We supply network and control cabinets. Customers keep asking for a frame that carries DIN rail devices (media converters, small switches, relays, terminal blocks) in a 19 inch rack, with a rail whose depth can be set so that plugs clear the cabinet door.

1. Volume is 2,000 a year. Aim for €25 each ex works, with no more than €3,000 of tooling up front.
2. It fits the two front posts of a rack to EIA-310-D / IEC 60297: 482.6 mm wide at the front, hole columns 465.1 mm apart, opening between posts as narrow as 450 mm, M5 or M6 rack screws. It takes two units, 88.9 mm high at most.
3. It carries at least 380 mm of standard 35 x 7.5 mm rail to IEC 60715. Some sites will swap in a 15 x 5.5 mm miniature rail with slots at 20 mm pitch.
4. The front of the rail can be set anywhere from level with the front of the posts to at least 190 mm behind it. This is done without tools, on the bench or from the rear of the rack.
5. At every setting, nothing reaches more than 360 mm behind the front of the posts.
6. It carries 10 kg of devices spread along the rail, their centre of gravity up to 50 mm in front of it, with no lasting bend at any depth.
7. Pressing a device on with 150 N anywhere along the rail must not shift the depth.
8. Cables with plugs up to 14 mm thick pass from front to back, above and below the rail.
9. Mass is 2 kg at most without devices. Fitters will pick the empty kit up by its rear edge, and it must not bend.
10. It is used in dry indoor cabinets, and the frame is black to match them.
11. Once fitted, the rail is earthed through the posts at under 0.1 ohm. Mains devices get their own protective conductor.

## Design

**What the rail does to the posts**

The kit hangs from its front edge only, so the deepest setting is the worst for the ears. I size for 12.5 kg, a quarter above the brief: 12.5 x 9.81 = 123 N. With the rail's mounting face 219 mm back, that gives 123 x 0.219 = 27 Nm. The kit's own weight adds about 3.5 Nm.

Devices that stand forward also twist the rail. With their weight 50 mm ahead of the lips, the lever to the mounting face is 57.5 mm, and the moment is 123 x 0.0575 = 7.1 Nm. For pressing devices on, I take 200 N.

**An open frame with a sliding panel**

A tray with a full floor is the obvious layout. A floor of 442 x 258 x 1.5 mm weighs 1.3 kg by itself, which breaks the 2 kg limit once the sides and rail are added.

The next idea is to span the rail alone between two sides. It is an open section of 1 mm sheet, and at 10 kg it would twist more than 10 degrees at mid-span if its ends can warp. So the rail needs a stiff panel behind it.

The layout is therefore two side brackets, two braces across the rear, and a cross panel that slides between the sides and carries the rail.

**Setting the depth by hand**

Rows of holes give steps, and the brief wants any position. Drawer slides run smoothly but still need a lock, and a pair would take a large share of €25.

I use one long slot in each side, 247 x 7 mm, with an M6 carriage bolt and a wing nut. The bolt's 6.4 mm square neck cannot turn in the slot, so one hand works the nut. The slot ends stop the necks after 238.7 mm of travel.

The neck is 3 mm long. Web and panel wing together are 3.5 mm thick, so the nut clamps sheet and does not seat on the neck.

At 1 Nm by hand, the clamp force is 1 / (0.2 x 0.006) = 830 N a side. By estimate, up to 245 N of this goes into closing the play between wing and web. With friction of 0.15 under the bolt head and at the wing, each side holds 0.15 x (830 + 585) = 212 N.

**Getting bolt heads past the posts**

The heads are outside the webs, within a 450 mm opening. The highest heads allowed are 3.6 mm, so a frame 442 mm wide measures 449.2 mm over them. A 446 mm frame would foul the posts.

The price is a longer ear: the rack screws sit 11.55 mm outside the web.

**Ears near their limit**

At 12.5 kg, each side takes 15 Nm through screws 44.45 mm apart, so the lower screw pulls with about 337 N. Its lever to the bend is 10 mm, and half the bend is 39.5 mm high. Where the bend starts, the mean bending stress is 6 x 337 x 10.05 / (39.5 x 1.5²) = 229 MPa. At the brief's 10 kg it is about 190 MPa.

DC01 guarantees only about 140 MPa, so brackets and braces are S235. Sheet of 2 mm would ease the stress but adds 0.3 kg, and the kit would weigh 2.1 kg. I stay at 1.5 mm until the bend is settled (check 6).

**A panel that is mostly windows**

Ten windows of 67 x 22 mm let cables through. The rail's lips cover part of each and leave 16 mm free above and below.

The posts between windows are 15 mm wide and carry the devices' overhang. If eight posts share 7,070 Nmm evenly, each takes 884 Nmm. In 2 mm sheet that is 88 MPa; in 1.5 mm it would be 157 MPa, too much for DC01. So the panel is DC01, 2 mm thick. The rail screws, 255 mm apart, each have one post above them and one below.

The panel's wings reach 104 mm back. Their flanges run inside the bracket flanges with 1 mm of play in height and 1 mm across, which powder reduces to about 0.7 mm. A second square hole in each wing takes an extra bolt, which shortens the travel by 53.5 mm. Two M4 threads 220 mm apart take the miniature rail.

**Laser and press brake at 2,000 a year**

One die set at €20,000 would add €10 to every kit of the first year and break the tooling limit. Brackets, braces and panel are laser cut and bent. That asks for reliefs where bends meet and for slots kept clear of the dies.

The bracket is symmetric about mid-height, so one shape serves both sides. Both braces are also the same piece. Brace ends and webs lie on the same stops in the welding fixture, so the brace's cut length sets the width.

Frame and panel are powder coated black. Powder insulates, so these places stay bare:
- the seats of the wing nuts
- a 16 mm strip along the outside of each slot
- the backs of the ears

**What is bought**

850 m of rail a year does not pay for forming rolls. The rail is stock TH 35-7.5, 425 mm long, slotted by its supplier and zinc plated with a black passivation that conducts.

M5 truss head screws, M5 clinch nuts, M6 x 12 carriage bolts and M6 wing nuts are standard. The bolts are ordered with a tapered end to the neck, which helps a loose bolt find the wing's hole again.

**Order of assembly**

1. Set both brackets on the lower brace, add the upper brace, weld, then mask and coat.
2. Press the clinch nuts into the bare panel, then mask and coat it.
3. Screw on the rail.
4. Slide the panel in from the front, wings first.
5. Put the bolts in from outside and the wing nuts on from inside.

**Check against the brief**

1. Price and tooling: not costed. Shared shapes, no die sets and bought rail serve them. Quotes, welding fixture included, must settle both before release.
2. Rack fit: met with the nuts tight. Width is 482.6 mm, 449.2 mm over the highest heads, and the fixture must hold it within the 0.8 mm left; height is 88 mm, about 88.1 mm coated.
3. Rail: met, 425 mm, with threads for the miniature rail.
4. Setting range: met on the bench, open from the rear of the narrowest racks (see the end). The lips go from 28 mm ahead of the posts' front to 210 mm behind it.
5. Reach: met. The wings end 322 mm behind the posts' front at the rear stop.
6. 10 kg: to be tested. The ears' mean stress is below yield where the bend starts, but the web end of the bend and the roots of the slots may yield locally. At the web end the lever is 12.3 mm, and the same sum gives 280 MPa at 12.5 kg and 233 MPa at 10 kg, against 235 MPa. The ear's bend must be stiffened, within the 2 kg, before the test. Devices crowded on the middle of the rail load its floor hardest at the screws, and the four posts beside the screws may take more than an even share. The whole moment on these four would give 141 MPa at 10 kg against 140 MPa, so their share has to be worked out.
7. 150 N press: to be tested. At the rail's end one side takes 148 N against 212 N, which rests on assumed friction. At 200 N the margin is only about 8%.
8. Plugs: met, 16 mm free wherever no device stands in front of the window.
9. Mass: met, 1.8 kg. Lifting by one brace: met, 17.7 N x 442 mm / 4 = 1,960 Nmm, under 100 MPa at mid-span with hinged ends, against 235 MPa. It is no handle for a loaded kit.
10. Black finish for dry cabinets: met for frame, panel and rail. The screws, bolts and nuts are plain zinc, and the earth faces are free of powder.
11. Earth under 0.1 ohm: to be tested. The path opens while both nuts are loose.

I accept these trade-offs:
- With one bolt a side, the loaded panel may settle about 1.2 degrees nose down at the rear stop.
- A wide panel on short guides jams if pushed askew, so it takes both hands.

One point stays open. With a nut one turn loose, a bolt head can drift out 1 mm and rub a post in the narrowest racks: both loose, the heads span up to 451.2 mm. Setting the depth on the bench avoids that, but the brief wants the rear too. The frame must narrow to about 440 mm, and the longer ears be worked out anew.

design.py (build123d, millimetres) builds the pieces and their assembly, and ends with product, the parts list, where each made piece names the folder of its shop programs. Its other words: bodies: what moves as one, the first standing still; joins: how the copies of a body hold; joints: a tree, each at 0 in the pose drawn; after: joints that move first; holds_by: the pair that keeps a setting, or hand, or load; stops: copies that meet at the end of a range; order: each copy with the way it comes from, and how far; show: about six seconds of the product at work; stands: false if it is held, hung or bolted down; mounted: what a wall, door or bench holds; comes_out: pulls right out; carries: the load of its use; yearly: how many are made in a year; spec: the ratings, loads, sizes and flows of such a product; tools: tool points with their payload.

FILE: design.py
"""2U adjustable-depth DIN rail kit for a 19 inch rack."""
from math import sqrt

from build123d import *


# Sheet of the frame
T = 1.5
BEND_R = 1.5
OUTER_R = BEND_R + T
RELIEF = 1.5
CORNER_R = 5
TIP_R = 2

# Frame; the ears mate with EIA-310-D posts, hole columns 465.1 apart, opening 450
RACK_W = 482.6
RACK_U = 44.45
FRAME_W = 442  # webs set in until the highest bolt heads, 3.6 a side, pass the posts
DEPTH = 258.4
SIDE_H = 85
SIDE_FLANGE = 13
EAR_H = 82
EAR_W = (RACK_W - FRAME_W) / 2
EAR_SLOT_W = 6.8
EAR_SLOT_L = 14.5
SLOT_W = 7  # one slot, whose middle lies behind the panel's wing
SLOT_FROM = 7  # outside the die of the ear's bend, and the bolt head seats flat
SLOT_TO = 254
SLOT_R = 2
MID_Z = T + SIDE_H / 2

# Rear braces: ties that keep the sides parallel
BRACE_L = FRAME_W  # its ends and the webs lie on the same stops for welding, so its cut length sets the width
BRACE_W = 18.5
LIP_H = 8.5  # the upper brace's lip points down
LIP_L = 415
TACK_D, TACK_SPAN = 4, 427

# Cross panel
PANEL_T = 2  # the posts between the windows carry the devices' overhang
PANEL_BEND_R = 1
PANEL_R = PANEL_BEND_R + PANEL_T
PANEL_Y = 78
SIDE_PLAY = 0.5  # for coat, bends and welds; the wing nuts draw it shut
PANEL_W = FRAME_W - 2 * (T + SIDE_PLAY)
PANEL_H = 81
PANEL_FLANGE = 11.5
CORNER_GAP = 1.5
WING_L = 104
WING_FLANGE = 8.5
SQUARE = 7
SQUARE_Y = (30.5, 84)
WINDOWS = 5
WINDOW_L, WINDOW_H, WINDOW_R = 67, 22, 4
WINDOW_PITCH, WINDOW_ROWS = 82, 45
SCREW_SPAN = 255  # also takes stock rail with slots 5.3 x 15 at 25
MINI_THREAD, MINI_SPAN = 4, 220  # for a miniature rail TH 15-5.5 to IEC 60715, slots at 20

# Rail: top hat TH 35-7.5 to IEC 60715
RAIL_L = 425
RAIL_W, RAIL_D, RAIL_BACK, RAIL_T, RAIL_R = 35, 7.5, 27, 1, 0.8
RAIL_SLOT_L, RAIL_SLOT_W, RAIL_SLOT_SPAN = 12, 5.3, 252

# Earth path: plated rail, its screws, clinch nuts, panel, wing nuts, bolts, webs, backs of the ears
BARE_W = 16  # free of powder under each wing nut and along the outside of each depth slot

# Rail screws, M5
SCREW_THREAD, SCREW_PITCH = 5, 0.8
SCREW_L, SCREW_HEAD_D, SCREW_HEAD_H, SCREW_RIM = 8, 11.5, 3.1, 1
RECESS_L, RECESS_W, RECESS_DEPTH, RECESS_SLOPE = 5, 1.2, 2.5, 55
DRIVER_SLOT_DEPTH = 1.6
SCREW_ANGLES = (-30, 45)
CLINCH_D, CLINCH_H, CLINCH_HOLE, CLINCH_SHANK = 8.7, 2, 6.4, 0.9

# Depth clamps, M6
THREAD, PITCH = 6, 1
BOLT_L, BOLT_HEAD_D, BOLT_HEAD_H, BOLT_RIM = 12, 14, 3.3, 0.6
NECK, NECK_L = 6.4, 3  # the short neck ends inside the two sheets
NECK_LEAD, NECK_TAPER = 0.8, 20  # its end runs out into the shank, and so finds the wing's hole again
NUT_D, NUT_TOP_D, NUT_BOSS_H = 12, 9.6, 7.8
NUT_WING = [(4, 1.5), (15, 8), (15, 15.6), (7, 15.6), (4, NUT_BOSS_H)]
NUT_WING_T, NUT_WING_R = 2.4, 3.5
NUT_ANGLE = 40

# Places and travel: the corners of the bolt's neck stop in the slot's round corners
BOLT_Y = PANEL_Y + SQUARE_Y[0]
WING_X = PANEL_W / 2 - PANEL_T
NECK_STOP = NECK / 2 + SLOT_R - sqrt(SLOT_R**2 - (SLOT_R - (SLOT_W - NECK) / 2) ** 2)
FORWARD = round(SLOT_FROM + NECK_STOP - BOLT_Y, 2)
BACK = round(SLOT_TO - NECK_STOP - BOLT_Y, 2)
LOOSE = 360  # one turn of a wing nut frees the panel
NUT_OFF = round(360 * (BOLT_L - T - SIDE_PLAY - PANEL_T) / PITCH)

SIDES = (-1, 1)
ON_BASE = (Align.CENTER, Align.CENTER, Align.MIN)


def bent_section(points, t=T, r=BEND_R):
    """Section of bent sheet, from the corners of its middle line."""
    with BuildLine() as middle:
        FilletPolyline(points, radius=r + t / 2)
    left, right = (middle.wire().offset_2d(t / 2, side=side, closed=False) for side in (Side.LEFT, Side.RIGHT))
    with BuildSketch() as section:
        with BuildLine():
            add([left, right])
            for end in (points[0], points[-1]):
                Line(*[skin.vertices().sort_by_distance(end)[0] for skin in (left, right)])
        make_face()
    return section.sketch


def make_side_bracket():
    """Origin: outside of the web, front of the ear, mid-height. The flanges point to +x."""
    edge_z = (SIDE_H - T) / 2
    channel = bent_section([(SIDE_FLANGE, edge_z), (T / 2, edge_z), (T / 2, -edge_z), (SIDE_FLANGE, -edge_z)])
    with BuildPart() as bracket:
        # Web and flanges; a relief where the bends meet
        with BuildSketch(Plane.XZ.offset(-DEPTH)):
            add(channel)
        extrude(amount=DEPTH - T)
        Box(2 * OUTER_R, 2 * OUTER_R, SIDE_H, mode=Mode.SUBTRACT)
        for end, radius in ((0, CORNER_R), (-1, TIP_R)):
            fillet(bracket.edges().filter_by(Axis.Z).group_by(Axis.X)[-1].group_by(Axis.Y)[end], radius)
        # Ear, with open slots for the rack screws
        with BuildSketch(Plane.XZ) as ear:
            with Locations((-EAR_W, 0)):
                Rectangle(EAR_W - BEND_R, EAR_H, align=(Align.MIN, Align.CENTER))
                fillet(ear.vertices().group_by(Axis.X)[0], CORNER_R)
                with GridLocations(0, RACK_U, 1, 2):
                    SlotOverall(2 * EAR_SLOT_L, EAR_SLOT_W, mode=Mode.SUBTRACT)
        extrude(amount=-T)
        # Bend from the ear to the web
        with BuildSketch(Plane.YZ.offset(-BEND_R)):
            Rectangle(T, SIDE_H - 2 * OUTER_R, align=(Align.MIN, Align.CENTER))
        revolve(axis=Axis((-BEND_R, OUTER_R, 0), (0, 0, 1)), revolution_arc=90)
        # Depth slot
        with BuildSketch(Plane.YZ):
            with Locations(((SLOT_FROM + SLOT_TO) / 2, 0)):
                RectangleRounded(SLOT_TO - SLOT_FROM, SLOT_W, SLOT_R)
        extrude(amount=T, mode=Mode.SUBTRACT)
    return bracket.part


def make_rear_brace():
    """Origin: middle of the rear edge, on the outer face. The lip points to +z."""
    angle = bent_section([(-BRACE_W, T / 2), (-T / 2, T / 2), (-T / 2, LIP_H)])
    with BuildPart() as brace:
        # Strip, cut back for the lip; a relief at each end of the lip
        with BuildSketch() as strip:
            Rectangle(BRACE_L, BRACE_W, align=(Align.CENTER, Align.MAX))
            fillet(strip.vertices().group_by(Axis.Y)[-1], CORNER_R)
            Rectangle(LIP_L, 2 * OUTER_R, mode=Mode.SUBTRACT)
            with GridLocations(LIP_L + RELIEF, 0, 2, 1):
                SlotCenterToCenter(2 * OUTER_R, RELIEF, rotation=90, mode=Mode.SUBTRACT)
            # A nib on each lap, which the torch fuses into the front tack
            with Locations([(s * TACK_SPAN / 2, -BRACE_W) for s in SIDES]):
                Circle(TACK_D / 2)
        extrude(amount=T)
        # Lip
        with BuildSketch(Plane.YZ):
            add(angle)
        extrude(amount=LIP_L / 2, both=True)
        fillet(brace.edges().filter_by(Axis.Y).group_by(Axis.Z)[-1], TIP_R)
    return brace.part


def make_cross_panel():
    """Origin: middle of the front face. Flanges and wings point to +y."""
    wing_x, face_y, edge_z = (PANEL_W - PANEL_T) / 2, PANEL_T / 2, (PANEL_H - PANEL_T) / 2
    toe_x, sheet = PANEL_W / 2 - WING_FLANGE, (PANEL_T, PANEL_BEND_R)
    plan = bent_section([(-wing_x, WING_L), (-wing_x, face_y), (wing_x, face_y), (wing_x, WING_L)], *sheet)
    front = bent_section([(PANEL_FLANGE, edge_z), (face_y, edge_z), (face_y, -edge_z), (PANEL_FLANGE, -edge_z)], *sheet)
    wing = bent_section([(toe_x, edge_z), (wing_x, edge_z), (wing_x, -edge_z), (toe_x, -edge_z)], *sheet)
    with BuildPart() as panel:
        # Face and wings
        with BuildSketch():
            add(plan)
        extrude(amount=PANEL_H / 2 - PANEL_R, both=True)
        # Flanges that stiffen the face
        with BuildSketch(Plane.YZ):
            add(front)
        extrude(amount=PANEL_W / 2 - PANEL_R, both=True)
        # Flanges on which the wings run in the brackets
        with BuildSketch(Plane.XZ.offset(-WING_L)):
            add(wing)
            mirror(about=Plane.YZ)
        extrude(amount=WING_L - PANEL_FLANGE - CORNER_GAP)
        # Reliefs at the four corners
        with BuildPart(mode=Mode.SUBTRACT) as reliefs:
            with Locations([(x * PANEL_W / 2, 0, z * PANEL_H / 2) for x in SIDES for z in SIDES]):
                Box(2 * (PANEL_R + PANEL_T), 2 * (PANEL_FLANGE + CORNER_GAP), 2 * PANEL_R + PANEL_T)
            fillet(reliefs.edges(), PANEL_T / 2)
        tips = panel.edges().filter_by(Axis.Z).group_by(Axis.Z)
        fillet(tips[0] + tips[-1], TIP_R)
        # Cable windows, holes for the clinch nuts and threads for the miniature rail
        with BuildSketch(Plane.XZ):
            with GridLocations(WINDOW_PITCH, WINDOW_ROWS, WINDOWS, 2):
                RectangleRounded(WINDOW_L, WINDOW_H, WINDOW_R)
            with GridLocations(SCREW_SPAN, 0, 2, 1):
                Circle(CLINCH_HOLE / 2)
            with GridLocations(MINI_SPAN, 0, 2, 1):
                Circle(MINI_THREAD / 2)
        extrude(amount=-PANEL_T, mode=Mode.SUBTRACT)
        # Square holes for the bolts
        with BuildSketch(Plane.YZ):
            with Locations([(y, 0) for y in SQUARE_Y]):
                Rectangle(SQUARE, SQUARE)
        extrude(amount=PANEL_W / 2, both=True, mode=Mode.SUBTRACT)
    return panel.part


def make_din_rail():
    """Origin: middle of the back. The lips stand toward -y."""
    floor_y, lip_y = -RAIL_T / 2, RAIL_T / 2 - RAIL_D
    wall_z = (RAIL_BACK - RAIL_T) / 2
    hat = bent_section([(lip_y, RAIL_W / 2), (lip_y, wall_z), (floor_y, wall_z),
                        (floor_y, -wall_z), (lip_y, -wall_z), (lip_y, -RAIL_W / 2)], RAIL_T, RAIL_R)
    with BuildPart() as rail:
        with BuildSketch(Plane.YZ):
            add(hat)
        extrude(amount=RAIL_L / 2, both=True)
        with BuildSketch(Plane.XZ):
            with GridLocations(RAIL_SLOT_SPAN, 0, 2, 1):
                SlotOverall(RAIL_SLOT_L, RAIL_SLOT_W)
        extrude(amount=RAIL_T, mode=Mode.SUBTRACT)
    return rail.part


def domed_blank(thread, pitch, head_d, head_h, rim, length):
    """Domed head on a plain shank. Origin: under the head."""
    r, tip = thread / 2, pitch / 2
    with BuildPart() as blank:
        with BuildSketch(Plane.XZ):
            with BuildLine():
                Polyline((0, head_h), (0, -length), (r - tip, -length), (r, tip - length),
                         (r, 0), (head_d / 2, 0), (head_d / 2, rim))
                TangentArc((0, head_h), (head_d / 2, rim), tangent=(1, 0))
            make_face()
        revolve(axis=Axis.Z)
    return blank.part


def make_rail_screw():
    """Truss head with a cross recess and a slot."""
    with BuildPart() as screw:
        add(domed_blank(SCREW_THREAD, SCREW_PITCH, SCREW_HEAD_D, SCREW_HEAD_H, SCREW_RIM, SCREW_L))
        with BuildSketch(Plane.XZ, Plane.YZ):
            with Locations((0, SCREW_HEAD_H - RECESS_DEPTH / 2)):
                Trapezoid(RECESS_L, RECESS_DEPTH, RECESS_SLOPE, rotation=180)
        extrude(amount=RECESS_W / 2, both=True, mode=Mode.SUBTRACT)
        with Locations((0, 0, SCREW_HEAD_H)):
            Box(SCREW_HEAD_D, RECESS_W, 2 * DRIVER_SLOT_DEPTH, mode=Mode.SUBTRACT)
    return screw.part


def make_clinch_nut():
    """Origin: under the body, on the sheet."""
    with BuildPart() as nut:
        Cylinder(CLINCH_D / 2, CLINCH_H, align=ON_BASE)
        with BuildSketch():
            Circle(CLINCH_HOLE / 2)
        extrude(amount=-CLINCH_SHANK)
        Hole(SCREW_THREAD / 2)
    return nut.part


def make_carriage_bolt():
    """Cup head and short square neck, ISO 8678."""
    with BuildPart() as bolt:
        add(domed_blank(THREAD, PITCH, BOLT_HEAD_D, BOLT_HEAD_H, BOLT_RIM, BOLT_L))
        with BuildSketch():
            Rectangle(NECK, NECK)
        neck = extrude(amount=NECK_LEAD - NECK_L)
        extrude(neck.faces().sort_by(Axis.Z)[0], NECK_LEAD, taper=NECK_TAPER)
    return bolt.part


def make_wing_nut():
    """DIN 315. Origin: middle of the bearing face."""
    with BuildPart() as nut:
        Cone(NUT_D / 2, NUT_TOP_D / 2, NUT_BOSS_H, align=ON_BASE)
        with BuildSketch(Plane.XZ) as wings:
            Polygon(NUT_WING, align=None)
            fillet(wings.vertices().sort_by(Axis.X)[-3:], NUT_WING_R)
            mirror(about=Plane.YZ)
        extrude(amount=NUT_WING_T / 2, both=True)
        Hole(THREAD / 2)
    return nut.part


if __name__ == "__main__":
    bracket, brace, panel, rail = make_side_bracket(), make_rear_brace(), make_cross_panel(), make_din_rail()
    screw, clinch, bolt, wing_nut = make_rail_screw(), make_clinch_nut(), make_carriage_bolt(), make_wing_nut()
    assembly = Compound(children=[
        Location((-FRAME_W / 2, 0, MID_Z)) * bracket,  # Side bracket-1
        Location((FRAME_W / 2, 0, MID_Z), (0, 180, 0)) * bracket,  # Side bracket-2
        Location((0, DEPTH, 0)) * brace,  # Rear brace-1
        Location((0, DEPTH, 2 * MID_Z), (0, 180, 0)) * brace,  # Rear brace-2
        Location((0, PANEL_Y, MID_Z)) * panel,  # Cross panel-1
        Location((0, PANEL_Y, MID_Z)) * rail,  # DIN rail-1
        *[Location((s * SCREW_SPAN / 2, PANEL_Y + PANEL_T, MID_Z), (-90, 0, 0)) * clinch for s in SIDES],  # Clinch nut
        *[Location((s * SCREW_SPAN / 2, PANEL_Y - RAIL_T, MID_Z), (90, 0, a)) * screw for s, a in zip(SIDES, SCREW_ANGLES)],  # Rail screw
        *[Location((s * FRAME_W / 2, BOLT_Y, MID_Z), (0, s * 90, 0)) * bolt for s in SIDES],  # Carriage bolt
        *[Location((s * WING_X, BOLT_Y, MID_Z), (0, -s * 90, -s * NUT_ANGLE)) * wing_nut for s in SIDES],  # Wing nut
    ])

product = {
    "name": "2U adjustable-depth rackmount DIN rail kit",
    "yearly": 2000,
    "pieces": {
        "Side bracket": {"folder": "side_bracket", "material": "mild steel S235", "finish": "black paint"},
        "Rear brace": {"folder": "rear_brace", "material": "mild steel S235", "finish": "black paint"},
        "Cross panel": {"folder": "cross_panel", "material": "steel DC01", "finish": "black paint"},
        # Roll-formed stock, which its supplier cuts to length and slots; the black zinc conducts
        "DIN rail": {"bought": f"top-hat rail IEC 60715 TH 35-7.5 x {RAIL_L}, two slots, zinc plated, black passivated",
                     "material": "mild steel S235", "finish": "blackened steel", "grams": 150},
        "Clinch nut": {"bought": "CLINCH M5", "finish": "zinc steel"},
        "Rail screw": {"bought": "truss head screw M5x8, cross recess and slot", "material": "cold-heading steel C10C",
                       "finish": "zinc steel", "grams": 3,
                       "threads": [{"male": True, "d": SCREW_THREAD, "pitch": SCREW_PITCH, "from": [0, 0, 0], "to": [0, 0, -SCREW_L]}]},
        "Carriage bolt": {"bought": "carriage bolt, short square neck with tapered run-out, ISO 8678 M6x12",
                          "material": "cold-heading steel C10C", "finish": "zinc steel", "grams": 5,
                          "threads": [{"male": True, "d": THREAD, "pitch": PITCH, "from": [0, 0, -NECK_L], "to": [0, 0, -BOLT_L]}]},
        "Wing nut": {"bought": "DIN315 M6", "finish": "zinc steel"},
    },
    "bodies": {
        "frame": ["Side bracket-1", "Side bracket-2", "Rear brace-1", "Rear brace-2"],
        "carriage": ["Cross panel-1", "DIN rail-1", "Clinch nut-1", "Clinch nut-2", "Rail screw-1", "Rail screw-2"],
        "left bolt": ["Carriage bolt-1"],
        "right bolt": ["Carriage bolt-2"],
        "left wing nut": ["Wing nut-1"],
        "right wing nut": ["Wing nut-2"],
    },
    "joins": [
        # TIG: a tack at each nib, and a seam under each end of a brace, dressed flush with the web
        *[[f"Rear brace-{b}", f"Side bracket-{s}", "weld"] for b in (1, 2) for s in (1, 2)],
        # Clinched before the panel is coated: the sheet flows into the nut's knurl and undercut, which are not drawn
        *[[f"Clinch nut-{n}", "Cross panel-1", "press"] for n in (1, 2)],
    ],
    "joints": [
        # Both sides hold by friction, wing on web and bolt head on web; one pair is named
        {"name": "depth", "type": "slide", "on": "frame", "moves": "carriage", "at": [0, BOLT_Y, MID_Z], "axis": [0, 1, 0],
         "range": [FORWARD, BACK], "after": {"left nut": LOOSE, "right nut": LOOSE},
         "holds_by": ["Cross panel-1", "Side bracket-1"]},
        # A bolt is keyed by its square neck, and floats endwise by as much as its nut is backed off;
        # with the nut off it pulls right out
        {"name": "left float", "type": "slide", "on": "carriage", "moves": "left bolt",
         "at": [-WING_X, BOLT_Y, MID_Z], "axis": [-1, 0, 0], "range": [0, PITCH], "after": {"left nut": LOOSE}},
        {"name": "right float", "type": "slide", "on": "carriage", "moves": "right bolt",
         "at": [WING_X, BOLT_Y, MID_Z], "axis": [1, 0, 0], "range": [0, PITCH], "after": {"right nut": LOOSE}},
        # At 0 a nut just seats; up to half a turn more springs wing and web together, which are drawn unsprung
        {"name": "left nut", "type": "screw", "on": "left bolt", "moves": "left wing nut",
         "at": [-WING_X, BOLT_Y, MID_Z], "axis": [1, 0, 0], "pitch": PITCH, "range": [0, NUT_OFF], "comes_out": True},
        {"name": "right nut", "type": "screw", "on": "right bolt", "moves": "right wing nut",
         "at": [WING_X, BOLT_Y, MID_Z], "axis": [-1, 0, 0], "pitch": PITCH, "range": [0, NUT_OFF], "comes_out": True},
    ],
    "stops": [{"joint": "depth", "at": end, "between": [f"Carriage bolt-{n}", f"Side bracket-{n}"]}
              for end in (FORWARD, BACK) for n in (1, 2)],
    "order": [
        {"put": ["Rear brace-1"]},
        {"put": ["Side bracket-1", "Side bracket-2"], "from": [0, 0, 1], "travel": 30},
        {"put": ["Rear brace-2"], "from": [0, 0, 1], "travel": 30},
        {"group": "carriage", "steps": [
            {"put": ["Cross panel-1"]},
            {"put": ["Clinch nut-1", "Clinch nut-2"], "from": [0, 1, 0], "travel": 20},
            {"put": ["DIN rail-1"], "from": [0, -1, 0], "travel": 20},
            {"put": ["Rail screw-1", "Rail screw-2"], "from": [0, -1, 0], "travel": 25},
        ]},
        {"put": ["@carriage"], "from": [0, -1, 0], "travel": 200},
        {"put": ["Carriage bolt-1"], "from": [-1, 0, 0], "travel": 40},
        {"put": ["Wing nut-1"], "from": [1, 0, 0], "travel": 25},
        {"put": ["Carriage bolt-2"], "from": [1, 0, 0], "travel": 40},
        {"put": ["Wing nut-2"], "from": [-1, 0, 0], "travel": 25},
    ],
    "show": [
        {"move": {"left nut": LOOSE, "right nut": LOOSE}, "seconds": 1},
        {"move": {"depth": BACK}, "seconds": 1.5},
        {"move": {"depth": RAIL_D - PANEL_Y}, "seconds": 1.8},
        {"move": {"depth": 0}, "seconds": 1},
        {"move": {"left nut": 0, "right nut": 0}, "seconds": 1},
    ],
    "carries": [{"on": ["DIN rail-1"], "newtons": 123}],  # 12.5 kg of devices
    "stands": False,
    "mounted": ["Side bracket-1", "Side bracket-2"],  # by their ears only, with four rack screws
    "spec": {
        "size": [RACK_W, DEPTH, 2 * MID_Z],
        "grams": 1800,
        "mates": [["DIN rail-1", "DIN rail"], ["Side bracket-1", "rack 19"], ["Side bracket-2", "rack 19"]],
        "swap": {"pull": [0, -1, 0], "grip": "DIN rail-1", "release": "rail screws", "live": False, "tools": True},
        "watts_lost": 0,
        "loads": [{"on": "DIN rail-1", "newtons": 200, "way": [0, 1, 0]}],  # a device is pushed on
    },
}
